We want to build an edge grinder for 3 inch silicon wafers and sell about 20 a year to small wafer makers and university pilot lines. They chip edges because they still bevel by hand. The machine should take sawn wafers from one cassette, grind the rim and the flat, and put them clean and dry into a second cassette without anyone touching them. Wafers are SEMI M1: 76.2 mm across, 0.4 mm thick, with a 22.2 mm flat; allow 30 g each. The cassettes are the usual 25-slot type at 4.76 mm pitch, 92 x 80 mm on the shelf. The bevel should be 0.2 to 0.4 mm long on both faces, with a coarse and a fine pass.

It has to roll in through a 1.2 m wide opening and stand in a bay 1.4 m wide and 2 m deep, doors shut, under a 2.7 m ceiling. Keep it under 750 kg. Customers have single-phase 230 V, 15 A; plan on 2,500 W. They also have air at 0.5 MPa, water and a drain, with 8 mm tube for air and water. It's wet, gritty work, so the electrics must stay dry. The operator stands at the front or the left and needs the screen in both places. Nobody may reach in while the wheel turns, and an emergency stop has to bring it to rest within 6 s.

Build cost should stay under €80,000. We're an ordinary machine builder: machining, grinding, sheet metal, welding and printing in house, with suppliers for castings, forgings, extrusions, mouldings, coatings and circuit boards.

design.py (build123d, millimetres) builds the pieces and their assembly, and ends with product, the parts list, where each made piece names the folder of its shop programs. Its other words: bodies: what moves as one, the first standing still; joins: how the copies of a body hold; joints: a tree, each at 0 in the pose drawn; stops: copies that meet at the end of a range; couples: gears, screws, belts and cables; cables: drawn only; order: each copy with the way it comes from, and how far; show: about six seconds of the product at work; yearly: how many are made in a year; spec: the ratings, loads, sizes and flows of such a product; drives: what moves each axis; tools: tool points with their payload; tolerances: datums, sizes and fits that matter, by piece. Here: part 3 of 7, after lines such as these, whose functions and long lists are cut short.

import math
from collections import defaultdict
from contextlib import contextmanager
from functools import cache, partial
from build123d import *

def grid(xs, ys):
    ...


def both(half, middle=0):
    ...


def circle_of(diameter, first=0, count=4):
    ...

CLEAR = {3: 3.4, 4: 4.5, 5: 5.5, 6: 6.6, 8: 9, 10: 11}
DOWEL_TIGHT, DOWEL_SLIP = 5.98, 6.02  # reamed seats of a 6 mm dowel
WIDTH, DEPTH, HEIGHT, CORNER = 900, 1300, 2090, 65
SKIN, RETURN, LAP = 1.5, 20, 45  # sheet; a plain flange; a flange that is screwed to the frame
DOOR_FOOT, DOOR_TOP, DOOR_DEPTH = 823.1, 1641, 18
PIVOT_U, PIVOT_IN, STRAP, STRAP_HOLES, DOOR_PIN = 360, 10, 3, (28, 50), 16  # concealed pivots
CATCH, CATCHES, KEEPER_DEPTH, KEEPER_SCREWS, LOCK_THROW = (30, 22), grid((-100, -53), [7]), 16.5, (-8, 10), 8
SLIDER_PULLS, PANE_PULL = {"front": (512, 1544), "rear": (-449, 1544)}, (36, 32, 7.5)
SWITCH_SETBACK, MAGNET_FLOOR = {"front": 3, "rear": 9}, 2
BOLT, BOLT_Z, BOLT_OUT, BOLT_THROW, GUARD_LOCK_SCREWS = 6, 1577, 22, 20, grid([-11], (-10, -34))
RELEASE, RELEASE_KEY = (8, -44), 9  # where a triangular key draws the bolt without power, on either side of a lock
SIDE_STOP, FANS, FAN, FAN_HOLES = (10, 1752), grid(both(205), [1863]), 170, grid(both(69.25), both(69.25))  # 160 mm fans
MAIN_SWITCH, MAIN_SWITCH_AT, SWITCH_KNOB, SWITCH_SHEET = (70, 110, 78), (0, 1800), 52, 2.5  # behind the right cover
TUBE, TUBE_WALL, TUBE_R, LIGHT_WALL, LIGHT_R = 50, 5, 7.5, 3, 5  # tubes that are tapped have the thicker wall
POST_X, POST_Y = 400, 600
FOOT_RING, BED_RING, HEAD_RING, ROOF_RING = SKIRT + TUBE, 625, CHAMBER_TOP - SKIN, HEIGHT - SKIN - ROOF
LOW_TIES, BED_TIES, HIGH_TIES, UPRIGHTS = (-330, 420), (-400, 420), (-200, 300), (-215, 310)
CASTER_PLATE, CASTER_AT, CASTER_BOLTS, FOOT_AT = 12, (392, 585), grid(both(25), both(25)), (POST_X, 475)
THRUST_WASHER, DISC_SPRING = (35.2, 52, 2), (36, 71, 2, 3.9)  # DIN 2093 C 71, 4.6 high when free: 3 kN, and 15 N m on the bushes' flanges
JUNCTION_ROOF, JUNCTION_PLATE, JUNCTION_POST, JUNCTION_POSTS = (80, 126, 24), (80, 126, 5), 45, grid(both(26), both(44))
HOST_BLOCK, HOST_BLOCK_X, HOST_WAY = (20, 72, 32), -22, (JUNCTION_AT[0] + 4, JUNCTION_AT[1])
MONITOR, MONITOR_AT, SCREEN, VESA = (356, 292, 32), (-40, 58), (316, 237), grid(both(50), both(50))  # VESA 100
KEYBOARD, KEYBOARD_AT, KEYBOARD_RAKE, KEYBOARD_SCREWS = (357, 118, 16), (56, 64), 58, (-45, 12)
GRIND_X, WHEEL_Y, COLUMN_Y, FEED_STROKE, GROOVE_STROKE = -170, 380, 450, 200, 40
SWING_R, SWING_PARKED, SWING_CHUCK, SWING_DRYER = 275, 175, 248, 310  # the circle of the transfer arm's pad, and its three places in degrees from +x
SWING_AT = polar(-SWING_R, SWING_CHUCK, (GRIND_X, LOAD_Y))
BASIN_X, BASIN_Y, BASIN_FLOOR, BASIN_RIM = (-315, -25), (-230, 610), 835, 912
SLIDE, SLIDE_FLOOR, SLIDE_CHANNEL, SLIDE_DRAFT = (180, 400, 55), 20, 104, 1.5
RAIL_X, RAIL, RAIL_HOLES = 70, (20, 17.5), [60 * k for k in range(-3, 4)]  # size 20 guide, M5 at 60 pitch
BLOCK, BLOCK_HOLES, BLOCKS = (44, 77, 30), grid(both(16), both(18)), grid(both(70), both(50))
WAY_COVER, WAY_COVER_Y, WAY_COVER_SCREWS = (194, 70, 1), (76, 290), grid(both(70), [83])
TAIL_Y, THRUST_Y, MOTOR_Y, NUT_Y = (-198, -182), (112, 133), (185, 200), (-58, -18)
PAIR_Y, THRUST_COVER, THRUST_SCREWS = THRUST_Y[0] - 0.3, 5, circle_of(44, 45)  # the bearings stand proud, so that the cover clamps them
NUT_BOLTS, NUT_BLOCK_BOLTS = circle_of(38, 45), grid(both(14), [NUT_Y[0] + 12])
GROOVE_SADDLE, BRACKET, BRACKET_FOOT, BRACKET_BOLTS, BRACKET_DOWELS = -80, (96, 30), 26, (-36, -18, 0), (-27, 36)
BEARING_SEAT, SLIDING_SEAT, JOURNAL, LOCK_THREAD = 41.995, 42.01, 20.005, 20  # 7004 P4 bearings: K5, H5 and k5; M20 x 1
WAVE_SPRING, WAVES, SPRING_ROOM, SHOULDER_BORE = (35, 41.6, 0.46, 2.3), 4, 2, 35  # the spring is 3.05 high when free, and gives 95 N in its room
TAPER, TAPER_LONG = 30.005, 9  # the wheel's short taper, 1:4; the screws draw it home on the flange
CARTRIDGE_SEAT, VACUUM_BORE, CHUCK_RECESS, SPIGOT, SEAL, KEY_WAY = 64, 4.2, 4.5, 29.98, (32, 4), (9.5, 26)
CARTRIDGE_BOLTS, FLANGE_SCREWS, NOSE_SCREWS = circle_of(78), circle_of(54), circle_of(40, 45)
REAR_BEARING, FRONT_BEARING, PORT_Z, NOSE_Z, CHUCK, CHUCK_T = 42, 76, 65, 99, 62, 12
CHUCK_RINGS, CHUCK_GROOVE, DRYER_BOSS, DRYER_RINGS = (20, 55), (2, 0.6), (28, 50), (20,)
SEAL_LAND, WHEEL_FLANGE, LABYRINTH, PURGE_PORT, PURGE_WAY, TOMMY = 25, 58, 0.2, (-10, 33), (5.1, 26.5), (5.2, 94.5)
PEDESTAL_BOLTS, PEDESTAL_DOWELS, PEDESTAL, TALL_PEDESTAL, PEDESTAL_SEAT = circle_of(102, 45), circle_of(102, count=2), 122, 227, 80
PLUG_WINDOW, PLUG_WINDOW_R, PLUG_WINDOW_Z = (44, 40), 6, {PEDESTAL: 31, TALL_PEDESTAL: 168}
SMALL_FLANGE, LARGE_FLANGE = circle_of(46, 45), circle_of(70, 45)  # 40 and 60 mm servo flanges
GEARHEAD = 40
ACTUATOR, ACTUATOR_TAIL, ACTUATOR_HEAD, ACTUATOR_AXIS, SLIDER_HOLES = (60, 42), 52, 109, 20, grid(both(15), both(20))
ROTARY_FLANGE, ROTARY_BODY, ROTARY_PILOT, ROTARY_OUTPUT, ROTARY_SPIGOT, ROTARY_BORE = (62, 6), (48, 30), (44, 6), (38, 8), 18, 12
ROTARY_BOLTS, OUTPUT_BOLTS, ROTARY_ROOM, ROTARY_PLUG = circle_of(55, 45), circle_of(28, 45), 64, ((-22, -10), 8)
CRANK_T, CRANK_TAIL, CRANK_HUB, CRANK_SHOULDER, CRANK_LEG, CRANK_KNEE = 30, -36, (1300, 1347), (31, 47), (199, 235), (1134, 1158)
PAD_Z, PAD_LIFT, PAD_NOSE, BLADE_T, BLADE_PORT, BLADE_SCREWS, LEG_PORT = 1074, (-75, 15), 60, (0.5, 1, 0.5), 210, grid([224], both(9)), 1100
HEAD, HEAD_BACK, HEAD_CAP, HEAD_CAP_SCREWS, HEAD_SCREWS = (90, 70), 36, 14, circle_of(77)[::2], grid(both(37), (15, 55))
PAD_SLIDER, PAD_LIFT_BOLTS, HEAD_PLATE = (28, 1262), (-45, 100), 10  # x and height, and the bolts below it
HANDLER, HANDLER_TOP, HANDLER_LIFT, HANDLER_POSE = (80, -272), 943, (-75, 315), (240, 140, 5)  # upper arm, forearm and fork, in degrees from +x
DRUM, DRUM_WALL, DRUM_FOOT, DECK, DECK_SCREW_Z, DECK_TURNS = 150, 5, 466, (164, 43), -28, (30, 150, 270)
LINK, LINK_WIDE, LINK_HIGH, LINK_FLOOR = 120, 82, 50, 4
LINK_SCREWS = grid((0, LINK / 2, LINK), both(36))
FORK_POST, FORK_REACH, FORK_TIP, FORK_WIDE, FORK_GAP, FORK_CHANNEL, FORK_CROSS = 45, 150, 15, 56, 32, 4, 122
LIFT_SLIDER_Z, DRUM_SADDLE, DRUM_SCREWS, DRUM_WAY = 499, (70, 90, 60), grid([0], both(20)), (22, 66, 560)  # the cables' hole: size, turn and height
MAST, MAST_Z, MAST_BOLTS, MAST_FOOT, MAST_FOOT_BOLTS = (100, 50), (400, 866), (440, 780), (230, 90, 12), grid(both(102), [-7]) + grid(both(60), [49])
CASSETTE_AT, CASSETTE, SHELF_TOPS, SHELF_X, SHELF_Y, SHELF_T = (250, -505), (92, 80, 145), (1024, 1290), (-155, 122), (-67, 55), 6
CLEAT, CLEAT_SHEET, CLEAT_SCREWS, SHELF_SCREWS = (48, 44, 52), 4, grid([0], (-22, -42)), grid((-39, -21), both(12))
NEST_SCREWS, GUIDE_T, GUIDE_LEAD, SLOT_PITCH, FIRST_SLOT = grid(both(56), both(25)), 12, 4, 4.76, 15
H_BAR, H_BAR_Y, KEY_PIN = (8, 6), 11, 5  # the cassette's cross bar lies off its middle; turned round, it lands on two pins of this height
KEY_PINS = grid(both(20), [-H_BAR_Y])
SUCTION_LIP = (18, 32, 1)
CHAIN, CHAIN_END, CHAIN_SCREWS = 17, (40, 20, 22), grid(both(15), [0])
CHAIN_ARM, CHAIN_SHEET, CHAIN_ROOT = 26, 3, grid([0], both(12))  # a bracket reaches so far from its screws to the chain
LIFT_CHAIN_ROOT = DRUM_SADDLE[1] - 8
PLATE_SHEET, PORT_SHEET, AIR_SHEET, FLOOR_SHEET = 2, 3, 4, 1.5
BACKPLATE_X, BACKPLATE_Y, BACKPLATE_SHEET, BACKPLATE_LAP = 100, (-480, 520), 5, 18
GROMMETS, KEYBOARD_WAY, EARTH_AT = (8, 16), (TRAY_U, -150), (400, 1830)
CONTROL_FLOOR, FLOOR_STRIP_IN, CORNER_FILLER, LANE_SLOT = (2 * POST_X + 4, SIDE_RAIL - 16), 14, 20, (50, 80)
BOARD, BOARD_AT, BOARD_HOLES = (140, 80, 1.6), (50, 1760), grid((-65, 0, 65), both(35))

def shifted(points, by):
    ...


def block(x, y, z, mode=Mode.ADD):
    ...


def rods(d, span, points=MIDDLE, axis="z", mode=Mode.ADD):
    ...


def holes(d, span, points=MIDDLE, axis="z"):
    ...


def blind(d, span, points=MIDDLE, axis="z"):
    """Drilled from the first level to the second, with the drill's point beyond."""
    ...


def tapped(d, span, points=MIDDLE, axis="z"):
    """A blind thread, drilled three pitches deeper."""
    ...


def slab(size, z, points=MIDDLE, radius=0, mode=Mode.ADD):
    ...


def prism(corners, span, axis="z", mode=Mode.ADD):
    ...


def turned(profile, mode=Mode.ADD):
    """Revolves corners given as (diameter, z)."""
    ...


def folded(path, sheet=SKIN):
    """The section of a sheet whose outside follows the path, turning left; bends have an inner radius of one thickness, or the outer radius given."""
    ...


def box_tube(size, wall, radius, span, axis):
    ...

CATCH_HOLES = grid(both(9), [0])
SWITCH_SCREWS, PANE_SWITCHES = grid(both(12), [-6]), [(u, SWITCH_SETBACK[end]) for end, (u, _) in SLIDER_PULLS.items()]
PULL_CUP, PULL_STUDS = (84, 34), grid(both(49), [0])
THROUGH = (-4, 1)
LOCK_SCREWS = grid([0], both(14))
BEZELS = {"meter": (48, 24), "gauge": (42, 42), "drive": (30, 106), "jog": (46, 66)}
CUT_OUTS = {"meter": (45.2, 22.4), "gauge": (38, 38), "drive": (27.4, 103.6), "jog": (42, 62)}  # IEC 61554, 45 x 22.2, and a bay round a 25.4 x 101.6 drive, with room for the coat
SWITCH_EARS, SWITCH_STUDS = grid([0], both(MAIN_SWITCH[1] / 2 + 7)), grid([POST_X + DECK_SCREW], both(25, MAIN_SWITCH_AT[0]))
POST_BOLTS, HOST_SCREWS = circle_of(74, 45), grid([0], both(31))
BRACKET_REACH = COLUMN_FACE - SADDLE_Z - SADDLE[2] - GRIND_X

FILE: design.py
def make_way_cover():
    """It rides on the groove saddle, over the rails and the screw."""
    (wide, deep, sheet), half = WAY_COVER, WAY_COVER[0] / 2
    with BuildPart() as cover:
        prism(folded([(half, -deep), (half, 0), (-half, 0), (-half, -deep)], sheet), WAY_COVER_Y, "y")
        holes(CLEAR[4], THROUGH, WAY_COVER_SCREWS)
    return cover.part


def make_spindle_bracket():
    """It holds the spindle ahead of the slide's middle, with key way and purge port toward the front."""
    half, z, foot = BRACKET[0] / 2, (-BRACKET[1], 0), BRACKET_REACH - BRACKET_FOOT
    middle = COLUMN_Y - WHEEL_Y
    with BuildPart() as bracket:
        prism([(BRACKET_REACH, -half, 10), (BRACKET_REACH, middle + half), (foot, middle + half, 4), (foot, half, 12), (-half, half, 44), (-half, -half, 28)], z)
        holes(CARTRIDGE_SEAT, z)
        holes(5, z, CARTRIDGE_BOLTS)
        holes(8.5, (-half, 0), [(KEY_WAY[0], 10 - KEY_WAY[1])], "y")
        holes(5, (-half, 0), [(PURGE_PORT[0], 10 - PURGE_PORT[1])], "y")
        holes(CLEAR[6], (foot, BRACKET_REACH), [(middle - x, sum(z) / 2) for x in BRACKET_BOLTS], "x")
        blind(DOWEL_SLIP, (BRACKET_REACH, BRACKET_REACH - 12), [(middle - x, sum(z) / 2) for x in BRACKET_DOWELS], "x")
    return bracket.part


# Spindle cartridge, for chuck, wheel, aligner and dryer

NOSE = FRONT_BEARING + 12
SPACER_ENDS = (REAR_BEARING + 12, FRONT_BEARING)
SHOULDERS = (SPACER_ENDS[0] + SPRING_ROOM, FRONT_BEARING)
SEAL_Z, O_RING_GAP = (SHOULDERS[0], FRONT_BEARING - 2), 1.2  # the 1.5 mm O-ring is squeezed by a fifth
FRONT_SEAT = [(43, NOSE), (BEARING_SEAT, NOSE - 0.5), (BEARING_SEAT, SHOULDERS[1]), (SHOULDER_BORE, SHOULDERS[1])]
REAR_SEAT = [(SLIDING_SEAT, SHOULDERS[0]), (SLIDING_SEAT, REAR_BEARING), (44, REAR_BEARING - 1), (44, 2), (64, 2), (64, 0.5)]
SEAL_SEATS = [(SHOULDER_BORE, SEAL_Z[1]), (SEAL[0], SEAL_Z[1]), (SEAL[0], SEAL_Z[1] - SEAL[1]), (SEAL_LAND + 2, SEAL_Z[1] - SEAL[1]),
              (SEAL_LAND + 2, SEAL_Z[0] + SEAL[1]), (SEAL[0], SEAL_Z[0] + SEAL[1]), (SEAL[0], SEAL_Z[0])]
HOUSING = [(65, 0), (86.4, 0), (86.4, O_RING_GAP), (89.4, O_RING_GAP), (90, 1.5), (90, 9.5), (89, 10), (63.96, 10),
           (63.96, FRONT_BEARING), (CHUCK, FRONT_BEARING + 1), (CHUCK, NOSE - 0.5), (CHUCK - 1, NOSE), *FRONT_SEAT, *SEAL_SEATS, *REAR_SEAT]
SKIRT_END, SKIRT_BORE = NOSE_Z - 0.5, WHEEL_FLANGE + 2 * LABYRINTH
WHEEL_HOUSING = [(65, 0), (89, 0), (90, 0.5), (90, 9.5), (89, 10), (63.96, 10), (63.96, SKIRT_END - 1), (61.96, SKIRT_END),
                 (SKIRT_BORE + 0.6, SKIRT_END), (SKIRT_BORE, SKIRT_END - 0.3), (SKIRT_BORE, NOSE), *FRONT_SEAT, (SHOULDER_BORE, SHOULDERS[0]), *REAR_SEAT]
SPACER_BORE, SPACER_WAIST = 20.04, [(SEAL_LAND, PORT_Z - 4), (SEAL_LAND - 1.2, PORT_Z - 2), (SEAL_LAND - 1.2, PORT_Z + 2), (SEAL_LAND, PORT_Z + 4)]
SPACER = [(SPACER_BORE + 0.6, SPACER_ENDS[0]), (SEAL_LAND - 1.2, SPACER_ENDS[0]), (SEAL_LAND, SPACER_ENDS[0] + 1.5), *SPACER_WAIST, (SEAL_LAND, SPACER_ENDS[1] - 1.5), (SEAL_LAND - 1.2, SPACER_ENDS[1]),
          (SPACER_BORE + 0.6, SPACER_ENDS[1]), (SPACER_BORE, SPACER_ENDS[1] - 0.3), (SPACER_BORE, SPACER_ENDS[0] + 0.3)]
SHAFT_END, SHAFT_THREAD, SHAFT_RELIEF, SHAFT_GROOVE = 20, (33, 40.5), (18.4, 40.5, 43), (17, PORT_Z - 3, PORT_Z + 3)
CHUCK_SEAT = [(VACUUM_BORE, CHUCK_RECESS), (30, CHUCK_RECESS), (30, 0.5), (31, 0)]  # 30 H6 spigot
CHUCK_BODY = [(CHUCK - 2, 0), (CHUCK, 1), (CHUCK, CHUCK_T - 0.5), (CHUCK - 1, CHUCK_T), (VACUUM_BORE, CHUCK_T), *CHUCK_SEAT]
DRYER_BODY = [(54, 0), (56, 1), (56, CHUCK_T - 0.5), (55, CHUCK_T), (DRYER_BOSS[0], CHUCK_T), (DRYER_BOSS[0], DRYER_BOSS[1] - 0.5), (DRYER_BOSS[0] - 1, DRYER_BOSS[1]), (VACUUM_BORE, DRYER_BOSS[1]), *CHUCK_SEAT]
SMALL_MOTOR_FLANGE = [(31, -6), (62.96, -6), (63.96, -5.5), (63.96, 1.5), (62.96, 2), (30, 2), (30, -5.5)]
MOTOR_FACE = -11  # the wheel motor's shaft ends 1 short of the spindle's
LARGE_MOTOR_FLANGE = [(51, MOTOR_FACE), (89, MOTOR_FACE), (90, MOTOR_FACE + 0.5), (90, -0.5), (89, 0), (63.96, 0), (63.96, 1.3), (62.96, 1.8), (50, 1.8), (50, MOTOR_FACE + 0.5)]


def shaft_profile(flange, nose):
    return [(0, SHAFT_END), (9, SHAFT_END), (10, SHAFT_END + 0.5), (10, SHAFT_THREAD[0]), (18.4, SHAFT_THREAD[0]), (LOCK_THREAD, SHAFT_THREAD[0] + 0.8),
            (LOCK_THREAD, SHAFT_RELIEF[1] + 0.5), (JOURNAL, SHAFT_RELIEF[2] - 0.5), (JOURNAL, NOSE), (26, NOSE), (26, NOSE + 2),
            (flange - 2, NOSE + 2), (flange, NOSE + 3), (flange, NOSE_Z), *nose, (0, nose[-1][1])]


TAPER_NOSE = [(TAPER, NOSE_Z), (TAPER - (TAPER_LONG - 1) / 4, NOSE_Z + TAPER_LONG - 1), (26, NOSE_Z + TAPER_LONG)]
SHAFT, WHEEL_SHAFT = shaft_profile(50, [(SPIGOT, NOSE_Z), (SPIGOT, NOSE_Z + 3.5), (SPIGOT - 1, NOSE_Z + 4)]), shaft_profile(WHEEL_FLANGE, TAPER_NOSE)


def make_spindle_housing():
    with BuildPart() as housing:
        turned(HOUSING)
        holes(CLEAR[5], (0, 10), CARTRIDGE_BOLTS)
        tapped(4, (2, 12), FLANGE_SCREWS)
        holes(4.2, (0, 32), [(0, PORT_Z)], "y")
        holes(5, (24, 32), [(0, PORT_Z)], "y")
        holes(8.5, (0, 32), [KEY_WAY], "y")  # for the coupling's key
    return housing.part


def make_wheel_housing():
    """Nothing rubs at 6000 rpm: purge air comes down outside the bearings, and leaves by the gap between skirt and flange."""
    (x, z), (d, radius) = PURGE_PORT, PURGE_WAY
    y = math.sqrt(radius**2 - x**2)
    with BuildPart() as housing:
        turned(WHEEL_HOUSING)
        holes(CLEAR[5], (0, 10), CARTRIDGE_BOLTS)
        blind(d, (NOSE, z - 3), [(x, y)])
        holes(3.2, (y, 32), [PURGE_PORT], "y")
        holes(8.5, (0, 32), [KEY_WAY], "y")  # for the coupling's key
        holes(TOMMY[0], (0, 32), [(0, TOMMY[1])], "y")  # toward the hood's open front: a 5 mm bar through it holds the shaft while the wheel is changed
    return housing.part


def make_bearing_spacer():
    """It parts the inner rings; the wave spring, not its length, sets the preload. The seals run on it, and pass its holes over the waist."""
    with BuildPart() as sleeve:
        turned(SPACER)
        holes(3.2, both(SEAL_LAND), [(0, PORT_Z)], "y")
    return sleeve.part


def shaft_body(profile, *grooves):
    turned(profile)
    for d, a, b in grooves:
        turned([(d, a), (22, a), (22, b), (d, b)], Mode.SUBTRACT)
    holes(5, (NOSE + 2, NOSE_Z), NOSE_SCREWS)


def make_spindle_shaft():
    with BuildPart() as shaft:
        shaft_body(SHAFT, SHAFT_RELIEF, SHAFT_GROOVE)
        blind(VACUUM_BORE, (NOSE_Z + 4, SHAFT_GROOVE[1]))
        holes(3.2, both(10), [(0, PORT_Z)], "y")
    return shaft.part


def make_wheel_shaft():
    with BuildPart() as shaft:
        shaft_body(WHEEL_SHAFT, SHAFT_RELIEF)
        for rim in both(WHEEL_FLANGE / 2):
            blind(TOMMY[0], (rim, rim - math.copysign(10, rim)), [(0, TOMMY[1])], "y")
    return shaft.part


def chuck_body(profile, face, rings):
    wide, deep = CHUCK_GROOVE
    turned(profile)
    holes(CLEAR[5], (0, CHUCK_T), NOSE_SCREWS)
    holes(9.5, (CHUCK_T - 6, CHUCK_T), NOSE_SCREWS)
    for d in rings:
        turned([(d - wide, face - deep), (d + wide, face - deep), (d + wide, face), (d - wide, face)], Mode.SUBTRACT)
    for size in ((rings[-1], wide), (wide, rings[-1])):
        slab(size, (face - deep, face), mode=Mode.SUBTRACT)


def make_vacuum_chuck():
    with BuildPart() as chuck:
        chuck_body(CHUCK_BODY, CHUCK_T, CHUCK_RINGS)
    return chuck.part


def make_dryer_chuck():
    """Its small boss leaves the wafer's underside open to the rinse."""
    with BuildPart() as chuck:
        chuck_body(DRYER_BODY, DRYER_BOSS[1], DRYER_RINGS)
    return chuck.part


def make_small_motor_flange():
    with BuildPart() as disc:
        turned(SMALL_MOTOR_FLANGE)
        holes(CLEAR[4], (-6, 2), FLANGE_SCREWS)
        holes(4, (-6, 2), SMALL_FLANGE)
    return disc.part


def make_large_motor_flange():
    with BuildPart() as disc:
        turned(LARGE_MOTOR_FLANGE)
        holes(CLEAR[5], (MOTOR_FACE, 0), CARTRIDGE_BOLTS)
        holes(5, (MOTOR_FACE, 0), LARGE_FLANGE)
    return disc.part


def pedestal_profile(high):
    return [(66, 0), (115, 0), (116, 0.5), (116, 9.5), (115, 10), (90, 10), (90, high - 0.5), (89, high), (65.1, high), (64.1, high - 0.5), (64.1, high - PEDESTAL_SEAT), (66, high - PEDESTAL_SEAT - 1)]


def plug_window(high):
    x, z = both(PLUG_WINDOW[0] / 2), both(PLUG_WINDOW[1] / 2, PLUG_WINDOW_Z[high])
    return [(x[a], z[b], PLUG_WINDOW_R) for a, b in ((0, 0), (1, 0), (1, 1), (0, 1))]


def pedestal(high):
    """The servo's plug goes on through the window."""
    with BuildPart() as tube:
        turned(pedestal_profile(high))
        holes(CLEAR[6], (0, 10), PEDESTAL_BOLTS)
        tapped(5, (high, high - 13), CARTRIDGE_BOLTS)
        holes(DOWEL_SLIP, (0, 10), PEDESTAL_DOWELS)
        prism(plug_window(high), (-45, -20), "y", Mode.SUBTRACT)
    return tube.part


def make_chuck_pedestal():
    return pedestal(PEDESTAL)


def make_station_pedestal():
    return pedestal(TALL_PEDESTAL)


# Transfer arm, about its upright axis

HEAD_FOOT = CRANK_HUB[1] + ROTARY_OUTPUT[1] - ROTARY_PILOT[1]
HEAD_CAP_PROFILE = [(18, 0), (HEAD[0] - 1, 0), (HEAD[0], 0.5), (HEAD[0], HEAD_CAP - 2), (HEAD[0] - 4, HEAD_CAP), (18, HEAD_CAP)]


def make_transfer_arm():
    """x is the radius, and y the height. Vacuum enters the leg's inner face, and goes down to the blade."""
    foot, (low, top), (inner, outer), middle = PAD_Z + sum(BLADE_T), CRANK_HUB, CRANK_LEG, (0, CRANK_T / 2)
    with BuildPart() as arm:
        prism([(CRANK_TAIL, low, 4), (CRANK_SHOULDER[0], low, 16), (inner, CRANK_KNEE[0], 16), (inner, foot), (outer, foot), (outer, CRANK_KNEE[1], 8), (CRANK_SHOULDER[1], top, 8), (CRANK_TAIL, top, 4)], (0, CRANK_T))
        holes(ROTARY_SPIGOT, CRANK_HUB, [middle], "y")
        holes(CLEAR[4], CRANK_HUB, shifted(OUTPUT_BOLTS, middle), "y")
        tapped(3, (foot, foot + 8), shifted(BLADE_SCREWS, middle), "y")
        blind(6.5, (foot, LEG_PORT + 4), [(BLADE_PORT, middle[1])], "y")
        holes(5, (inner, BLADE_PORT), [(LEG_PORT, middle[1])], "x")
    return arm.part


def blade_leaf(thick):
    slab((SWING_R - CRANK_LEG[0], CRANK_T), (0, thick), [((SWING_R + CRANK_LEG[0]) / 2, 0)], 2)
    rods(PAD_NOSE, (0, thick), [(SWING_R, 0)])
    holes(CLEAR[3], (0, thick), BLADE_SCREWS)


def make_blade_sole():
    with BuildPart() as sole:
        blade_leaf(BLADE_T[0])
        holes(SUCTION_LIP[0], (0, BLADE_T[0]), [(SWING_R, 0)])
    return sole.part


def make_blade_core():
    with BuildPart() as core:
        blade_leaf(BLADE_T[1])
        slab((SWING_R - BLADE_PORT + 6, 5), (0, BLADE_T[1]), [((SWING_R + BLADE_PORT) / 2, 0)], 2, Mode.SUBTRACT)
    return core.part


def make_blade_back():
    with BuildPart() as back:
        blade_leaf(BLADE_T[2])
        holes(5.5, (0, BLADE_T[2]), [(BLADE_PORT, 0)])
    return back.part


def make_swing_head():
    """The rotary actuator stands in it, output down."""
    z, half = (0, HEAD[1]), HEAD[0] / 2
    with BuildPart() as head:
        with BuildSketch():
            with BuildLine():
                Polyline((half, 0), (half, HEAD_BACK), (-half, HEAD_BACK), (-half, 0))
                ThreePointArc((-half, 0), (0, -half), (half, 0))
            make_face()
        extrude(amount=HEAD[1])
        holes(ROTARY_PILOT[0], z)
        holes(ROTARY_ROOM, (ROTARY_PILOT[1], HEAD[1]))
        holes(3, (0, ROTARY_PILOT[1]), ROTARY_BOLTS)
        tapped(4, (HEAD[1], HEAD[1] - 9), HEAD_CAP_SCREWS)
        tapped(5, (HEAD_BACK, HEAD_BACK - 12), HEAD_SCREWS, "y")
    return head.part


def make_head_cap():
    with BuildPart() as cap:
        turned(HEAD_CAP_PROFILE)
        holes(CLEAR[4], (0, HEAD_CAP), HEAD_CAP_SCREWS)
    return cap.part


def make_head_plate():
    """In the machine's x and z, about the foot of the head; it reaches down to the lift's slider."""
    (x, y), half, z = (PAD_SLIDER[0] - SWING_AT[0], PAD_SLIDER[1] - HEAD_FOOT), HEAD[0] / 2, (-HEAD_PLATE, 0)
    with BuildPart() as plate:
        prism([(x - 28, y - 30, 4), (x + 28, y - 30, 4), (x + 28, y + 34, 10), (half, HEAD[1] - 2, 4), (-half, HEAD[1] - 2, 4), (-half, 2, 4), (half - 4, 2, 10), (x - 28, y + 44, 10)], z)
        holes(CLEAR[5], z, shifted(SLIDER_HOLES, (x, y)) + HEAD_SCREWS)
        holes(9.5, (z[0], z[0] + 5.5), HEAD_SCREWS)
    return plate.part


# Wafer handler: each link has its own axis at the origin, and the next one along x

DECK_PROFILE = [(DRUM + 2.5, -DECK[1]), (DECK[0] - 2, -DECK[1]), (DECK[0], 1 - DECK[1]), (DECK[0], -3), (DECK[0] - 6, 0), (ROTARY_PILOT[0], 0), (ROTARY_PILOT[0], 0.5 - ROTARY_PILOT[1]),
                (ROTARY_PILOT[0] + 1, -ROTARY_PILOT[1]), (DRUM + 0.5, -ROTARY_PILOT[1]), (DRUM + 0.5, 1 - DECK[1])]
FORK_RECESS = 3
FORK_POST_PROFILE = [(ROTARY_SPIGOT + 1, 0), (ROTARY_OUTPUT[0] - 1, 0), (ROTARY_OUTPUT[0], 0.5), (ROTARY_OUTPUT[0], FORK_POST - 0.5), (ROTARY_OUTPUT[0] - 1, FORK_POST),
                     (VACUUM_BORE, FORK_POST), (VACUUM_BORE, FORK_RECESS), (ROTARY_SPIGOT, FORK_RECESS), (ROTARY_SPIGOT, 0.5)]
TINES = both((FORK_WIDE + FORK_GAP) / 4)


def make_handler_mast():
    with BuildPart() as mast:
        box_tube(MAST, TUBE_WALL, TUBE_R, MAST_Z, "z")
        holes(5, (-MAST[1] / 2, 0), grid(both(15), MAST_BOLTS), "y")
    return mast.part


def make_mast_foot():
    """Welded round three sides of the mast, which hangs through the bed."""
    x, front, notch, z = MAST_FOOT[0] / 2, -MAST[1] / 2, MAST[0] / 2 + 0.3, (0, MAST_FOOT[2])
    side = [(notch, -front, 3), (notch, front), (x, front, 6), (x, front + MAST_FOOT[1], 30)]
    with BuildPart() as foot:
        prism(side + [(-c[0], *c[1:]) for c in side[::-1]], z)
        holes(CLEAR[8], z, MAST_FOOT_BOLTS)
    return foot.part


def make_drum_saddle():
    """About the drum's axis, level with the lift's slider."""
    wide, back, high = DRUM_SADDLE
    with BuildPart() as saddle:
        block(both(wide / 2), (DRUM / 2 - 6, back), both(high / 2))
        holes(DRUM, both(high / 2))
        holes(CLEAR[5], (0, back), SLIDER_HOLES, "y")
        holes(9.5, (0, back - 10), SLIDER_HOLES, "y")
        holes(6, (0, back), DRUM_SCREWS, "y")
        tapped(4, (wide / 2, wide / 2 - 11), shifted(CHAIN_ROOT, (LIFT_CHAIN_ROOT, 0)), "x")
    return saddle.part


def make_handler_drum():
    """A driver reaches the saddle's screws through the two holes opposite."""
    screws_at, (way, turn, level) = shifted(DRUM_SCREWS, (0, LIFT_SLIDER_Z)), DRUM_WAY
    with BuildPart() as drum:
        rods(DRUM, (DRUM_FOOT, HANDLER_TOP - ROTARY_PILOT[1]))
        holes(DRUM - 2 * DRUM_WALL, (DRUM_FOOT, HANDLER_TOP))
        holes(CLEAR[6], (0, DRUM), screws_at, "y")
        holes(13, (-DRUM, 0), screws_at, "y")
        with Locations(Rot(0, 0, turn)):
            holes(way, (0, DRUM), [(0, level)], "x")
        with Locations([Rot(0, 0, turn) for turn in DECK_TURNS]):
            holes(5, (0, DRUM), [(0, HANDLER_TOP + DECK_SCREW_Z)], "x")
    return drum.part


def make_handler_deck():
    """It caps the drum, and the shoulder's actuator hangs under it."""
    with BuildPart() as deck:
        turned(DECK_PROFILE)
        holes(3, (-ROTARY_PILOT[1], 0), ROTARY_BOLTS)
        with Locations([Rot(0, 0, turn) for turn in DECK_TURNS]):
            holes(CLEAR[5], (0, DRUM), [(0, DECK_SCREW_Z)], "x")
    return deck.part


def obround(wide, z, mode=Mode.ADD):
    with BuildSketch(Plane.XY.offset(z[0])) as sketch:
        with Locations((LINK / 2, 0)):
            SlotCenterToCenter(LINK, wide)
    extrude(sketch.sketch, z[1] - z[0], mode=mode)


def make_handler_link():
    """Upper arm and forearm are alike: a trough for the next actuator and its cables."""
    with BuildPart() as link:
        obround(LINK_WIDE, (0, LINK_HIGH))
        obround(ROTARY_ROOM, (LINK_FLOOR, LINK_HIGH), Mode.SUBTRACT)
        holes(ROTARY_SPIGOT, (0, LINK_FLOOR))
        holes(CLEAR[4], (0, LINK_FLOOR), OUTPUT_BOLTS)
        tapped(3, (LINK_HIGH, LINK_HIGH - 9), LINK_SCREWS)
    return link.part


LID_SEAT = ROTARY_PILOT[1] - 3.2


def make_link_lid():
    z = (0, ROTARY_PILOT[1])
    with BuildPart() as lid:
        obround(LINK_WIDE, z)
        holes(ROTARY_PILOT[0], z, [(LINK, 0)])
        holes(3, z, shifted(ROTARY_BOLTS, (LINK, 0)))
        holes(CLEAR[3], z, LINK_SCREWS)
        holes(6.2, (LID_SEAT, z[1]), LINK_SCREWS)
    return lid.part


def make_fork_post():
    with BuildPart() as post:
        turned(FORK_POST_PROFILE)
        holes(5, (FORK_RECESS, FORK_RECESS + 7))
        holes(CLEAR[4], (0, FORK_POST), OUTPUT_BOLTS)
    return post.part


def fork_leaf(thick):
    """The tines pass either side of a chuck's boss, and under the wafer."""
    neck, tip = ROTARY_OUTPUT[0] / 2, FORK_REACH + FORK_TIP
    side = [(-neck, -neck, 16), (FORK_CROSS - 50, -neck, 20), (FORK_CROSS - 20, -FORK_WIDE / 2, 20), (tip, -FORK_WIDE / 2, 5), (tip, -FORK_GAP / 2, 5), (FORK_REACH - FORK_GAP / 2, -FORK_GAP / 2, 14)]
    prism(side + [(x, -y, r) for x, y, r in side[::-1]], (0, thick))
    holes(CLEAR[4], (0, thick), OUTPUT_BOLTS)


def make_fork_sole():
    with BuildPart() as sole:
        fork_leaf(BLADE_T[0])
        holes(VACUUM_BORE, (0, BLADE_T[0]))
    return sole.part


def make_fork_core():
    half, end = FORK_CHANNEL / 2, FORK_REACH + 8
    side = [(-3, -half), (FORK_CROSS - half, -half), (FORK_CROSS - half, TINES[0] - half), (end, TINES[0] - half), (end, TINES[0] + half), (FORK_CROSS + half, TINES[0] + half)]
    with BuildPart() as core:
        fork_leaf(BLADE_T[1])
        prism([(x, y, 1) for x, y in side] + [(x, -y, 1) for x, y in side[::-1]], (0, BLADE_T[1]), mode=Mode.SUBTRACT)
    return core.part


def make_fork_face():
    z = (0, BLADE_T[2])
    with BuildPart() as face:
        fork_leaf(z[1])
        slab((14, FORK_CHANNEL), z, grid([FORK_REACH], TINES), 1.5, Mode.SUBTRACT)
        slab((FORK_CHANNEL, 14), z, [(FORK_CROSS, 0)], 1.5, Mode.SUBTRACT)
    return face.part


# Cassette shelves

CLEAT_AT = (POST_X - TUBE / 2, -POST_Y)


def make_shelf_cleat():
    """About the middle of its upper edge on the post."""
    with BuildPart() as cleat:
        prism(folded([(0, -CLEAT[2]), (0, 0), (-CLEAT[0], 0)], CLEAT_SHEET), both(CLEAT[1] / 2), "y")
        holes(CLEAR[5], (-CLEAT_SHEET, 0), CLEAT_SCREWS, "x")
        holes(5, (-CLEAT_SHEET, 0), SHELF_SCREWS)
    return cleat.part


def make_cassette_shelf():
    """About the middle of its wafers."""
    (left, right), (front, rear), z = SHELF_X, SHELF_Y, (-SHELF_T, 0)
    x, y = CLEAT_AT[0] - CASSETTE_AT[0], CLEAT_AT[1] - CASSETTE_AT[1]
    with BuildPart() as shelf:
        prism([(left, front, 6), (x - 2 * CLEAT[0], front, 20), (x - CLEAT[0], y - CLEAT[1] / 2, 6), (right, y - CLEAT[1] / 2, 3), (right, rear, 6), (left, rear, 6)], z)
        holes(4, z, NEST_SCREWS)
        holes(DOWEL_TIGHT, z, KEY_PINS)
        holes(8, z, [(0, H_BAR_Y)])
        holes(CLEAR[5], z, shifted(SHELF_SCREWS, (x, y)))
    return shelf.part


NEST = (CASSETTE[0] / 2 + 0.3, CASSETTE[1] / 2 + 0.3)
NEST_R, FINGER = 3.5, 8


def make_cassette_guide():
    """Its fingers keep the cassette from sliding to the front or rear, and its chamfer leads it in."""
    x, y = NEST
    with BuildPart() as guide:
        prism([(x - FINGER, -y - FINGER), (x + 18, -y - FINGER, 3), (x + 18, y + FINGER, 3), (x - FINGER, y + FINGER), (x - FINGER, y), (x, y, NEST_R), (x, -y, NEST_R), (x - FINGER, -y)], (0, GUIDE_T))
        inner = [e for e in guide.edges().group_by(Axis.Z)[-1] if e.center().X < x + 1 and abs(e.center().Y) < y + 1]
        chamfer(inner, GUIDE_LEAD)
        holes(CLEAR[4], (0, GUIDE_T), NEST_SCREWS[2:])
    return guide.part


def make_chain_bracket():
    z = (0, CHAIN_SHEET)
    with BuildPart() as bracket:
        slab((CHAIN_ARM + 28, 38), z, [(CHAIN_ARM / 2 + 7, 0)], 3)
        holes(CLEAR[4], z, CHAIN_ROOT)
        holes(4, z, shifted(CHAIN_SCREWS, (CHAIN_ARM, 0)))
    return bracket.part


# Controls

BACKPLATE_V, BACKPLATE_LEG, BACKPLATE_BEND = (HEAD_RING + FLOOR_SHEET, ROOF_RING - TUBE), 36, 2.5 * BACKPLATE_SHEET
EARTH_STUD_HOLE = 4.01


def make_backplate():
    """Seen from the left, where the drives hang: x is the machine's -y."""
    through, (low, high) = (-BACKPLATE_SHEET, 0), BACKPLATE_V
    with BuildPart() as plate:
        prism(folded([(high, -BACKPLATE_LEG), (high, 0, BACKPLATE_BEND), (low, 0, BACKPLATE_BEND), (low, -BACKPLATE_LEG)], BACKPLATE_SHEET), (-BACKPLATE_Y[1], -BACKPLATE_Y[0]), "x")
        holes(CLEAR[5], BACKPLATE_V, [(-y, -BACKPLATE_LAP) for y in HIGH_TIES], "y")
        holes(4, through, [(-y, z) for name, points in (LEFT_UNITS | RIGHT_UNITS).items() for at in points for y, z in shifted(ears(name), at)])
        holes(EARTH_STUD_HOLE, through, [(-EARTH_AT[0], EARTH_AT[1])])
        holes(4.2, through, [(-y, z) for y, z in shifted(BOARD_HOLES, BOARD_AT)])
        slab((80, 40), through, [(-410, 1700), (420, 1700)], 15, Mode.SUBTRACT)
    return plate.part


def make_interface_board():
    with BuildPart() as board:
        slab(BOARD[:2], (0, BOARD[2]))
        holes(3.2, (0, BOARD[2]), BOARD_HOLES)
    return board.part


# Standard parts


def make_screw(standard, d, length):
    across, high = {"ISO4762": ({3: 5.5, 4: 7, 5: 8.5, 6: 10, 8: 13, 10: 16}.get(d), d), "ISO7380": ({3: 5.7, 4: 7.6, 5: 9.5, 6: 10.5}.get(d), 0.55 * d)}[standard]
    head = [(across, 0.9 * high), (0.9 * across, high)] if standard == "ISO4762" else [(across, 0.15 * high), (0.9 * across, 0.4 * high), (0.7 * across, 0.78 * high), (0.42 * across, high)]
    with BuildPart() as screw:
        turned([(0, -length), (d - 0.9, -length), (d, 0.5 - length), (d, 0), (across, 0), *head, (0, high)])
        with BuildSketch(Plane.XY.offset(high)):
            RegularPolygon(0.4 * d if standard == "ISO4762" else 0.3 * d, 6, major_radius=False)
        extrude(amount=-0.55 * high, mode=Mode.SUBTRACT)
    return screw.part


def hexagon(across_flats, z):
    with BuildSketch(Plane.XY.offset(z[0])) as sketch:
        RegularPolygon(across_flats / 2, 6, major_radius=False)
    extrude(sketch.sketch, z[1] - z[0])


def make_nut(d, across_flats, high):
    with BuildPart() as nut:
        hexagon(across_flats, (0, high))
        holes(d, (0, high))
    return nut.part


def make_ring(bore, outside, high, foot=0):
    with BuildPart() as ring:
        rods(outside, (foot, foot + high))
        if bore:
            holes(bore, (foot, foot + high))
    return ring.part


def make_nylon_nut():
    with BuildPart() as nut:
        hexagon(8, (0, 4.7))
        rods(7.5, (4.7, 6.2))
        holes(5, (0, 6.2))
    return nut.part


def make_flange_nut():
    with BuildPart() as nut:
        rods(10, (0, 0.9))
        hexagon(7, (0.9, 4.6))
        holes(4, (0, 4.6))
    return nut.part


def make_knurled_nut():
    with BuildPart() as nut:
        rods(8, (0, 5.2))
        rods(16, (5.2, 9.2))
        holes(4, (0, 9.2))
    return nut.part


def make_dowel(d, length):
    with BuildPart() as pin:
        turned([(0, 0), (0.8 * d, 0), (d, 0.1 * d), (d, length - 0.1 * d), (0.8 * d, length), (0, length)])
    return pin.part


def make_disc_spring():
    """As fitted, 0.7 lower than when free; it bears on z = 0 by its inner edge."""
    bore, outside, thick, high = DISC_SPRING
    with BuildPart() as spring:
        turned([(bore, 0), (bore + 1, 0), (outside, high - thick), (outside, high), (outside - 1, high), (bore, thick)])
    return spring.part


def make_wave_spring():
    bore, outside, thick, high = WAVE_SPRING
    with BuildPart() as spring:
        for wave in range(WAVES):
            for phase in range(0, 361, 30):
                lift = (high - thick) / 2 * math.sin(math.radians(phase))
                with BuildSketch(Plane.XZ.rotated((0, 0, (360 * wave + phase) / WAVES))):
                    with Locations(((bore + outside) / 4, lift)):
                        Rectangle((outside - bore) / 2, thick)
            loft()
    return spring.part


def make_trim_screw():
    with BuildPart() as screw:
        turned([(0, -6), (3.1, -6), (4, -5.5), (4, 0), (0, 0)])
        prism(circle_of(2.3, count=6), (-2.3, 0), mode=Mode.SUBTRACT)
    return screw.part


LOCKNUT = 9


def make_locknut(d, face, outside):
    """It bears on z = 0, and has four slots for a socket."""
    with BuildPart() as nut:
        turned([(d, 0), (face, 0), (outside, 1.7), (outside, LOCKNUT), (d, LOCKNUT)])
        with PolarLocations(outside / 2, 4):
            Box(4, 4, 2 * LOCKNUT, mode=Mode.SUBTRACT)
    return nut.part


def make_grooved_pin():
    """About its middle, where the grooves raise ridges."""
    half = DOOR_PIN / 2
    with BuildPart() as pin:
        turned([(0, -half), (4.8, -half), (6, 0.6 - half), (6, -2.5), (6.08, -1.5), (6.08, 1.5), (6, 2.5), (6, half - 0.6), (4.8, half), (0, half)])
    return pin.part


def make_o_ring(bore, cord):
    with BuildPart() as ring:
        Torus((bore + cord) / 2, cord / 2)
    return ring.part


def make_shaft_seal():
    """Its lip looks toward +z, at the open air."""
    with BuildPart() as seal:
        turned([(27.5, 0), (SEAL[0] + 0.2, 0), (SEAL[0] + 0.2, SEAL[1]), (30, SEAL[1]), (30, 1.2), (28, 1.2), (25.8, 3.6), (SEAL_LAND - 0.4, 3)])
    return seal.part


def make_flanged_bush():
    with BuildPart() as bush:
        turned([(35, -20), (39, -20), (39, 0), (47, 0), (47, 2), (35, 2)])
    return bush.part


# Bought fittings; on a panel, z = 0 is its outer face

HANDLE_D, HANDLE_OUT = 10, 27
HOLDER_TAPS, LAMP_TAPS, LOCK_TAPS, PULL_TAP = (4, (0, 10), grid([0], both(20))), (4, (0, 10), grid([0], both(60))), (3, (0, 5.2), LOCK_SCREWS), (3, (0, 6.8))

FAN_TAPS, MONITOR_TAPS = (4, (0, -10), FAN_HOLES), (4, (0, 8), VESA)
KEYBOARD_END_TAPS = [(3, (x, x - math.copysign(7, x)), grid(KEYBOARD_SCREWS, [0]), "x") for x in both(KEYBOARD[0] / 2)]
GUN_PEG, CAM_FACE = (0, -46), -KEEPER_DEPTH - STRAP - 0.8
CAM_STUD = (CAM_FACE - 11, CAM_FACE - 3.8)


def handle_taps(length):
    return (5, (0, 9), grid(both(length / 2), [0]))


def make_handle(length):
    with BuildPart() as handle:
        with BuildLine(Plane.XZ):
            FilletPolyline((-length / 2, 0), (-length / 2, HANDLE_OUT), (length / 2, HANDLE_OUT), (length / 2, 0), radius=10)
        with BuildSketch():
            with Locations((-length / 2, 0)):
                Circle(HANDLE_D / 2)
        sweep()
        rods(14, (0, 3), handle_taps(length)[2])
        holes(*handle_taps(length))
    return handle.part


def make_recessed_pull():
    with BuildPart() as pull:
        slab((112, 60), (0, 2.5), radius=4)
        slab(PULL_CUP, (-16, 0), radius=3)
        slab((PULL_CUP[0] - 4, PULL_CUP[1] - 4), (-14.5, 2.5), radius=2, mode=Mode.SUBTRACT)
        block(both(PULL_CUP[0] / 2 - 1), (5, PULL_CUP[1] / 2 - 1), (0, 2.5))
        rods(4, (-8, 0), PULL_STUDS)
    return pull.part


def make_caster_fork():
    with BuildPart() as fork:
        slab((66, 66), (-3, 0), radius=6)
        holes(CLEAR[6], (-3, 0), CASTER_BOLTS)
        rods(48, (-16, -3))
        prism([(-22, -16), (24, -16), (31, -66, 9), (20, -76, 6), (8, -68, 6)], both(17.5), "x")
        block(both(15), (-30, 40), (-80, -20), Mode.SUBTRACT)
        rods(10, both(20), [(20, -65.5)], "x")
    return fork.part


def make_caster_wheel():
    with BuildPart() as wheel:
        turned([(10.2, -14), (57, -14), (65, -9), (65, 9), (57, 14), (10.2, 14)])
    return wheel.part


def make_levelling_foot():
    with BuildPart() as foot:
        turned([(0, 0), (60, 0), (60, 8), (26, 18), (16, 18), (16, 130), (0, 130)])
        hexagon(24, (18, 30))
    return foot.part


def lock_case():
    slab((18, 38), (0, 6), radius=3)
    slab((18, 20), (6, 13), radius=3)
    holes(8.1, (0, 13))
    holes(*LOCK_TAPS)


def make_pane_lock():
    with BuildPart() as case:
        lock_case()
        holes(11.2, (2, 4 + LOCK_THROW))
    return case.part


def make_lock_plunger():
    with BuildPart() as plunger:
        rods(8, (-SKIN - LOCK_THROW, 13))
        rods(11, (2, 4))
        block(both(0.8), both(3), (9, 13), Mode.SUBTRACT)
    return plunger.part


def make_door_latch():
    with BuildPart() as case:
        lock_case()
        block((-1, 7), (-1, 7), (3.95, 8.05), Mode.SUBTRACT)
    return case.part


def make_latch_rotor():
    with BuildPart() as rotor:
        rods(8, (CAM_FACE, 13))
        slab((5.6, 5.6), (CAM_FACE - 3.8, CAM_FACE))
        rods(5, CAM_STUD)
        block((0, 6.5), both(1), (4, 8))
        block(both(0.8), both(3), (9, 13), Mode.SUBTRACT)
    return rotor.part


def make_latch_cam():
    with BuildPart() as cam:
        slab((16, 54), (-4, 0), [(0, 19)], 6)
        slab((5.6, 5.6), (-4, 0), mode=Mode.SUBTRACT)
    return cam.part


def make_pane_pull():
    with BuildPart() as pull:
        slab(PANE_PULL[:2], (0, PANE_PULL[2]), radius=3)
        holes(*PULL_TAP)
    return pull.part


def make_pane_magnet():
    with BuildPart() as magnet:
        turned([(CLEAR[3], 0), (18, 0), (18, 7), (7, 7), (7, MAGNET_FLOOR), (CLEAR[3], MAGNET_FLOOR)])
    return magnet.part


def make_pane_switch():
    """It hangs under the head rail, behind the magnet of a shut pane."""
    with BuildPart() as switch:
        slab((36, 24), (-4, 0), [(0, -12)], 2)
        slab((14, 13), (-60, -4), [(0, -17.5)], 2)
        holes(CLEAR[4], (-4, 0), SWITCH_SCREWS)
    return switch.part


def make_guard_lock():
    """Its face is z = 0, and it hangs by its +y side. A spring throws the bolt; the solenoid draws it back, or a triangular key in either socket."""
    top = HEAD_RING - TUBE - BOLT_Z
    with BuildPart() as case:
        block((-18, 10), (-9, top), (-56, 0))
        holes(BOLT + 0.1, (-26 - BOLT_THROW, 0))
        holes(10.2, (-8 - BOLT_THROW, -5))
        holes(CLEAR[4], (-9, top), GUARD_LOCK_SCREWS, "y")
        for span in ((-18, -14), (6, 10)):
            holes(RELEASE_KEY, span, [RELEASE], "x")
            prism(shifted(circle_of(6, count=3), RELEASE), span, "x")
    return case.part


def make_guard_bolt():
    with BuildPart() as bolt:
        turned([(0, -25), (BOLT, -25), (BOLT, -8), (10, -8), (10, -5), (BOLT, -5), (BOLT, BOLT_OUT - 0.8), (BOLT - 1.6, BOLT_OUT), (0, BOLT_OUT)])
    return bolt.part


def make_main_switch():
    """Its terminals look up and down, and a padlock goes through its grip."""
    wide, high, deep = MAIN_SWITCH
    with BuildPart() as switch:
        slab((wide, high), (2, deep), radius=3)
        slab((22, high + 28), (0, 2), radius=3)
        holes(CLEAR[4], (0, 2), SWITCH_EARS)
        rods(SWITCH_KNOB, (deep, deep + 14))
        slab((12, SWITCH_KNOB - 4), (deep + 14, deep + 34), radius=4)
        holes(8, both(6), [(14, deep + 25)], "x")
    return switch.part


def make_door_catch():
    deep = DEPTH / 2 - SKIN - POST_Y - TUBE / 2
    with BuildPart() as catch:
        slab(CATCH, (0, deep), radius=2)
        holes(CLEAR[4], (0, deep), CATCH_HOLES)
        holes(8, (6, deep), CATCH_HOLES)
    return catch.part


def make_door_buffer():
    with BuildPart() as buffer:
        rods(25, (0, DEPTH / 2 - DOOR_DEPTH - BASIN_Y[1]))
        fillet(buffer.edges().sort_by(Axis.Z)[-1], 2)
        rods(5, (-12, 0))
    return buffer.part


def make_button(neck, head, high, square=False, deep=30):
    """A panel button, lamp or knob with its threaded neck."""
    with BuildPart() as button:
        slab((head, head), (0, high), radius=1.5) if square else rods(head, (0, high))
        chamfer(button.edges().group_by(Axis.Z)[-1], 1)
        rods(neck, (-12, 0))
        rods(neck - 3, (-deep, -12))
    return button.part


def make_key_switch():
    with BuildPart() as switch:
        add(make_button(16, 19, 6))
        prism([(-3.5, 6), (3.5, 6), (3.5, 9), (9, 11, 2), (9, 26, 7), (-9, 26, 7), (-9, 11, 2), (-3.5, 9)], both(1), "y")
        holes(4, both(1), [(0, 21)], "y")
    return switch.part


def make_stop_button():
    with BuildPart() as button:
        turned([(0, -32), (19, -32), (19, -12), (22, -12), (22, 1), (29, 1), (29, 12), (22, 12), (22, 17), (40, 18), (40, 27), (34, 32), (18, 35), (0, 35.5)])
    return button.part


def make_gland():
    with BuildPart() as gland:
        turned([(14, -12), (22, -12), (22, 0), (36, 0), (36, 30), (42, 30), (42, 56), (38, 60), (14, 60)])
        hexagon(40, (0, 10))
        holes(14, (0, 10))
    return gland.part


def make_bulkhead():
    with BuildPart() as union:
        hexagon(21, (0, 8))
        rods(16, (-14, 0))
        rods(15, (8, 20))
        holes(8, (-14, 20))
    return union.part


def make_grommet(hole, bore, sheet):
    with BuildPart() as grommet:
        turned([(bore, 1.5), (hole + 2, 1.5), (hole + 3, 0), (hole, 0), (hole, -sheet), (hole + 3, -sheet), (hole + 2, -sheet - 1.5), (bore, -sheet - 1.5)])
    return grommet.part


def make_cable_seal(at, size):
    """It shuts a slot of the control floor, and grips each cable and tube that goes through there."""
    with BuildPart() as seal:
        for grow, z in ((6, (-1.5, 0)), (0, (0, FLOOR_SHEET)), (6, (FLOOR_SHEET, FLOOR_SHEET + 1.5))):
            slab([s + grow for s in size], z, radius=15 + grow / 2)
        for d, x, y in through_floor():
            if abs(x - at[0]) < size[0] / 2 and abs(y - at[1]) < size[1] / 2:
                holes(d, (-1.5, FLOOR_SHEET + 1.5), [(x - at[0], y - at[1])])
    return seal.part


def make_corner_filler(post_r, cover_r):
    """About its post, as it is squeezed between that and the cladding."""
    post, cover = TUBE / 2, WIDTH / 2 - SKIN - POST_X
    with BuildPart() as seal:
        prism([(SKIN - post, post), (post, post, post_r), (post, SKIN - post), (cover, SKIN - post, SKIN), (cover, cover, cover_r - SKIN), (SKIN - post, cover, SKIN)], (-CORNER_FILLER, 0))
    return seal.part


def make_earth_lug():
    with BuildPart() as lug:
        rods(9, (0, 1))
        block(both(2.5), (-9, 0), (0, 1))
        rods(5.5, (-17, -8), [(0, 2.75)], "y")
        holes(4.3, (0, 1))
    return lug.part


def make_plug():
    with BuildPart() as plug:
        hexagon(46, (0, 22))
        rods(22, (-10, 0))
    return plug.part


def make_bezel_unit(kind, deep, proud):
    """An instrument whose spring clips snap behind the panel."""
    wide, high = BEZELS[kind]
    body = CUT_OUTS[kind][0] / 2 - 0.2
    with BuildPart() as unit:
        slab((wide, high), (0, proud), radius=1.5)
        slab((wide - 10, high - 10), (proud - 0.8, proud), mode=Mode.SUBTRACT)
        slab((2 * body, CUT_OUTS[kind][1] - 0.4), (-deep, 0))
        for side in (1, -1):
            prism([(side * body, -SKIN - 0.05), (side * (body + 0.7), -SKIN - 0.05), (side * body, -8)], both(5), "y")
            block((side * (body - 1), side * (body - 2.5)), both(6), (-deep, -0.5), Mode.SUBTRACT)
    return unit.part


def make_gauge_blank():
    with BuildPart() as blank:
        slab((46, 44), (0, 4), radius=2)
        rods(4, (-8, 0))
    return blank.part


LAMP_BANDS = [-22, 8, 38]


def lamp_section(grow=0):
    return [(-38 - grow, 0), (38 + grow, 0), (38 + grow, 34 + grow, 30), (-38 - grow, 34 + grow, 30)]


def make_signal_lamp():
    with BuildPart() as lamp:
        prism(lamp_section(), both(85), "y")
        for v in LAMP_BANDS:
            block(both(40), both(10, v), (10, 40), Mode.SUBTRACT)
        holes(*LAMP_TAPS)
    return lamp.part


def make_signal_lens():
    with BuildPart() as lens:
        prism(lamp_section(-1), both(10), "y")
        block(both(40), both(10), (0, 10), Mode.SUBTRACT)
    return lens.part


def make_fan():
    with BuildPart() as fan:
        slab((160, 160), (-38, 0), radius=8)
        holes(152, (-38, 0))
        rods(60, (-38, -4))
        for k in range(5):
            with Locations(Rot(0, 0, 72 * k) * Pos(50, 0, -18) * Rot(35, 0, 0)):
                Box(46, 42, 1.5)
        block(both(78), both(4), (-38, -34))
        holes(*FAN_TAPS)
    return fan.part


FAN_MOUTH = [(78, 52), (52, 78), (-52, 78), (-78, 52), (-78, -52), (-52, -78), (52, -78), (78, -52)]


def make_fan_guard():
    with BuildPart() as guard:
        slab((FAN, FAN), (0, 11), radius=10)
        prism(FAN_MOUTH, (0, 11), mode=Mode.SUBTRACT)
        rods(38, (8, 11))
        for k in range(5):
            with Locations(Rot(0, 0, 72 * k + 3) * Pos(50, 14, 9.5)):
                Box(100, 2.5, 3)
        slab((FAN, FAN), (0, 11), radius=10, mode=Mode.INTERSECT)
        holes(CLEAR[4], (0, 11), FAN_HOLES)
    return guard.part


def make_filter_mat():
    with BuildPart() as mat:
        prism(FAN_MOUTH, (0, 8))
    return mat.part


def make_gun_holder():
    with BuildPart() as holder:
        prism([(-34, 0), (34, 0), (34, 30, 26), (-22, 30, 8), (-22, 4), (-34, 4)], both(25), "x")
        block(both(8), (GUN_PEG[1] - 8, -34), (0, 4))
        rods(6, (4, 27), [GUN_PEG])
        holes(*HOLDER_TAPS)
    return holder.part


def make_wash_gun():
    """About the eye that it hangs by."""
    with BuildPart() as gun:
        prism([(12, 10, 5), (-14, 10, 4), (-50, 0, 4), (-50, -24, 4), (-22, -28, 5), (-8, -112, 5), (18, -108, 5), (10, -24, 8)], (6, 24))
        rods(10, (-96, -50), [(-12, 15)], "x")
        prism([(-46, -22), (-38, -22), (-42, -50), (-50, -76), (-55, -74), (-48, -50)], (11, 19))
        rods(12, (-128, -106), [(5, 15)], "y")
        holes(6.2, (6, 24))
    return gun.part


JUNCTION_POST_TAP = (4, (JUNCTION_POST, JUNCTION_POST - 10))


def make_junction_post():
    with BuildPart() as post:
        hexagon(7, (0, JUNCTION_POST))
        rods(4, (-8, 0))
        holes(*JUNCTION_POST_TAP)
    return post.part


def make_host_terminals():
    wide, long, high = HOST_BLOCK
    with BuildPart() as terminals:
        slab((wide, long), (0, 3), radius=2)
        for y in range(-20, 21, 10):
            prism([(-wide / 2, 3), (wide / 2, 3), (wide / 2, high), (-2, high), (-2, high - 10), (-wide / 2, high - 10)], both(4, y), "y")
            holes(4.5, (-wide / 2, 2), [(y, high - 5), (y, high - 16)], "x")
        holes(CLEAR[4], (0, 3), HOST_SCREWS)
    return terminals.part


SCREEN_AT = (-2, 6)


def make_monitor():
    with BuildPart() as monitor:
        slab(MONITOR[:2], (0, MONITOR[2]), radius=5)
        chamfer(monitor.edges().group_by(Axis.Z)[-1], 3)
        slab(SCREEN, (MONITOR[2] - 5, MONITOR[2]), [SCREEN_AT], mode=Mode.SUBTRACT)
        holes(*MONITOR_TAPS)
    return monitor.part


def make_screen():
    with BuildPart() as screen:
        slab(SCREEN, (MONITOR[2] - 5, MONITOR[2] - 2), [SCREEN_AT])
    return screen.part


def make_keyboard():
    top, key = KEYBOARD[2] / 2, 17
    keys = [(key * (c - 9.5), key * (r - 2.7) + 6 * (r == 5)) for r in range(6) for c in range(20) if c != 15 and not (r == 0 and 4 <= c <= 9)]
    with BuildPart() as keyboard:
        slab(KEYBOARD[:2], both(top), radius=3)
        slab((14, 14), (top, top + 4), keys)
        slab((6 * key - 3, 14), (top, top + 4), [(-3 * key, -2.7 * key)])
        for taps in KEYBOARD_END_TAPS:
            holes(*taps)
    return keyboard.part


# Bought drive parts. A motor's flange is z = 0, and its shaft points to +z.

SERVOS = {40: (30, SMALL_FLANGE, 4, 8, 25), 60: (50, LARGE_FLANGE, 5, 14, 30)}  # pilot, bolt circle, screw, shaft and its length
MOTOR_EARS = 6


def motor_frame(size, length, body=0):
    pilot, bolts, screw, shaft, _ = SERVOS[size]
    slab((size, size), (-MOTOR_EARS, 0), radius=2)
    slab((body or size, body or size), (-length, -MOTOR_EARS), radius=2)
    slab((2 * screw + 9, 2 * screw + 9), (-length, -MOTOR_EARS), [(x + math.copysign(3.6, x), y + math.copysign(3.6, y)) for x, y in bolts], 4, Mode.SUBTRACT)
    rods(pilot - 0.03, (0, 2.5))
    holes(CLEAR[screw], (-MOTOR_EARS, 0), bolts)
    holes(shaft + 0.1, (-25, 2.5))


def make_servo(size, length):
    with BuildPart() as servo:
        motor_frame(size, length)
        block(both(8), (-size / 2 - 7, -size / 2), (4 - length, 22 - length))  # plug for power, brake and encoder
    return servo.part


def make_spindle_motor():
    with BuildPart() as motor:
        motor_frame(60, 140, 76)
        for k in (-12, -6, 0, 6, 12):
            for side in both(38):
                block(both(1.5, k), both(7, side), (-130, -16), Mode.SUBTRACT)
                block(both(7, side), both(1.5, k), (-130, -16), Mode.SUBTRACT)
        block(both(50), both(50), (-14, -MOTOR_EARS), Mode.SUBTRACT)
        rods(54, (-14, -MOTOR_EARS))
        holes(14.1, (-25, 0))
        rods(20, (-152, -140))
    return motor.part


def make_motor_shaft(size):
    return make_ring(0, SERVOS[size][3], SERVOS[size][4] + 24.9, -24.9)


GEARHEAD_TAPS = (4, (-GEARHEAD, 9 - GEARHEAD), SMALL_FLANGE)


def make_gearhead():
    with BuildPart() as case:
        rods(62, (-GEARHEAD, 0))
        rods(29.97, (0, 2.5))
        holes(14.1, (-6, 2.5))
        holes(CLEAR[4], (-GEARHEAD, 0), FLANGE_SCREWS)
        holes(24.1, (-GEARHEAD, -6))
        holes(30, (-GEARHEAD, 3 - GEARHEAD))
        holes(*GEARHEAD_TAPS)
    return case.part


def make_flexspline():
    with BuildPart() as cup:
        turned([(0, -12), (21, -12), (21, -26), (24, -26), (24, -6.1), (14, -6.1), (14, 25), (0, 25)])
    return cup.part


def make_wave_generator():
    with BuildPart() as hub:
        turned([(8, -35), (14, -35), (14, -26), (20.9, -26), (20.9, -15), (8, -15)])
        block((0, 8), both(0.6), (-35, -27), Mode.SUBTRACT)
    return hub.part


def make_coupling(motor_bore):
    """The motor's shaft enters at z = 0 and the 10 mm shaft at z = 30."""
    outside = 25 if motor_bore < 10 else 30
    with BuildPart() as coupling:
        turned([(motor_bore, 0), (outside, 0), (outside, 11), (outside - 3, 11), (outside - 3, 19), (outside, 19), (outside, 30), (10, 30), (10, 17.5), (motor_bore, 17.5)])
        for z in ((0, 10), (20, 30)):
            block((0, outside), both(0.6), z, Mode.SUBTRACT)
    return coupling.part


RAIL_SECTION = [(10, 0), (10, 9), (8, 10), (8, 12), (10, 13), (10, RAIL[1])]
BLOCK_TAPS = (5, (BLOCK[2], BLOCK[2] - 7.5), BLOCK_HOLES)


def rail_section(play=0):
    return [(x + play, z + play * (z == RAIL[1])) for x, z in RAIL_SECTION] + [(-x - play, z + play * (z == RAIL[1])) for x, z in RAIL_SECTION[::-1]]


def make_rail():
    with BuildPart() as rail:
        prism(rail_section(), both(SLIDE[1] / 2), "y")
        holes(5.8, (0, RAIL[1]), grid([0], RAIL_HOLES))
        holes(9.5, (9, RAIL[1]), grid([0], RAIL_HOLES))
    return rail.part


def make_rail_block():
    with BuildPart() as carriage:
        block(both(BLOCK[0] / 2), both(26), (4.5, BLOCK[2]))
        block(both(BLOCK[0] / 2 - 0.5), both(BLOCK[1] / 2), (4.5, BLOCK[2] - 1))
        prism(rail_section(0.04), both(BLOCK[1] / 2), "y", Mode.SUBTRACT)
        holes(*BLOCK_TAPS)
    return carriage.part


SCREW_COLLAR = 6
SCREW_LOCK = (PAIR_Y + 16 + SCREW_COLLAR, PAIR_Y + 16 + SCREW_COLLAR + LOCKNUT)


def make_ball_screw():
    with BuildPart() as screw:
        turned([(0, TAIL_Y[1] - 12), (10, TAIL_Y[1] - 12), (10, TAIL_Y[1]), (14, TAIL_Y[1]), (16, TAIL_Y[1] + 1), (16, PAIR_Y), (12, PAIR_Y), (12, SCREW_LOCK[1]), (10, SCREW_LOCK[1]), (10, 169), (0, 169)])
    return screw.part


def make_ball_nut():
    with BuildPart() as nut:
        rods(48, (0, 10))
        slab((60, 40), (0, 10), mode=Mode.INTERSECT)
        rods(27.97, (-32, 0))
        holes(16.1, (-32, 10))
        holes(CLEAR[5], (0, 10), NUT_BOLTS)
    return nut.part


ACTUATOR_FLOOR, SLIDER_TAPS = 6, (5, (ACTUATOR[1], ACTUATOR[1] - 10.5), SLIDER_HOLES)


def actuator_taps(stroke):
    return (4, (stroke + ACTUATOR_HEAD, stroke + ACTUATOR_HEAD - 8), shifted(SMALL_FLANGE, (0, ACTUATOR_AXIS)), "y")
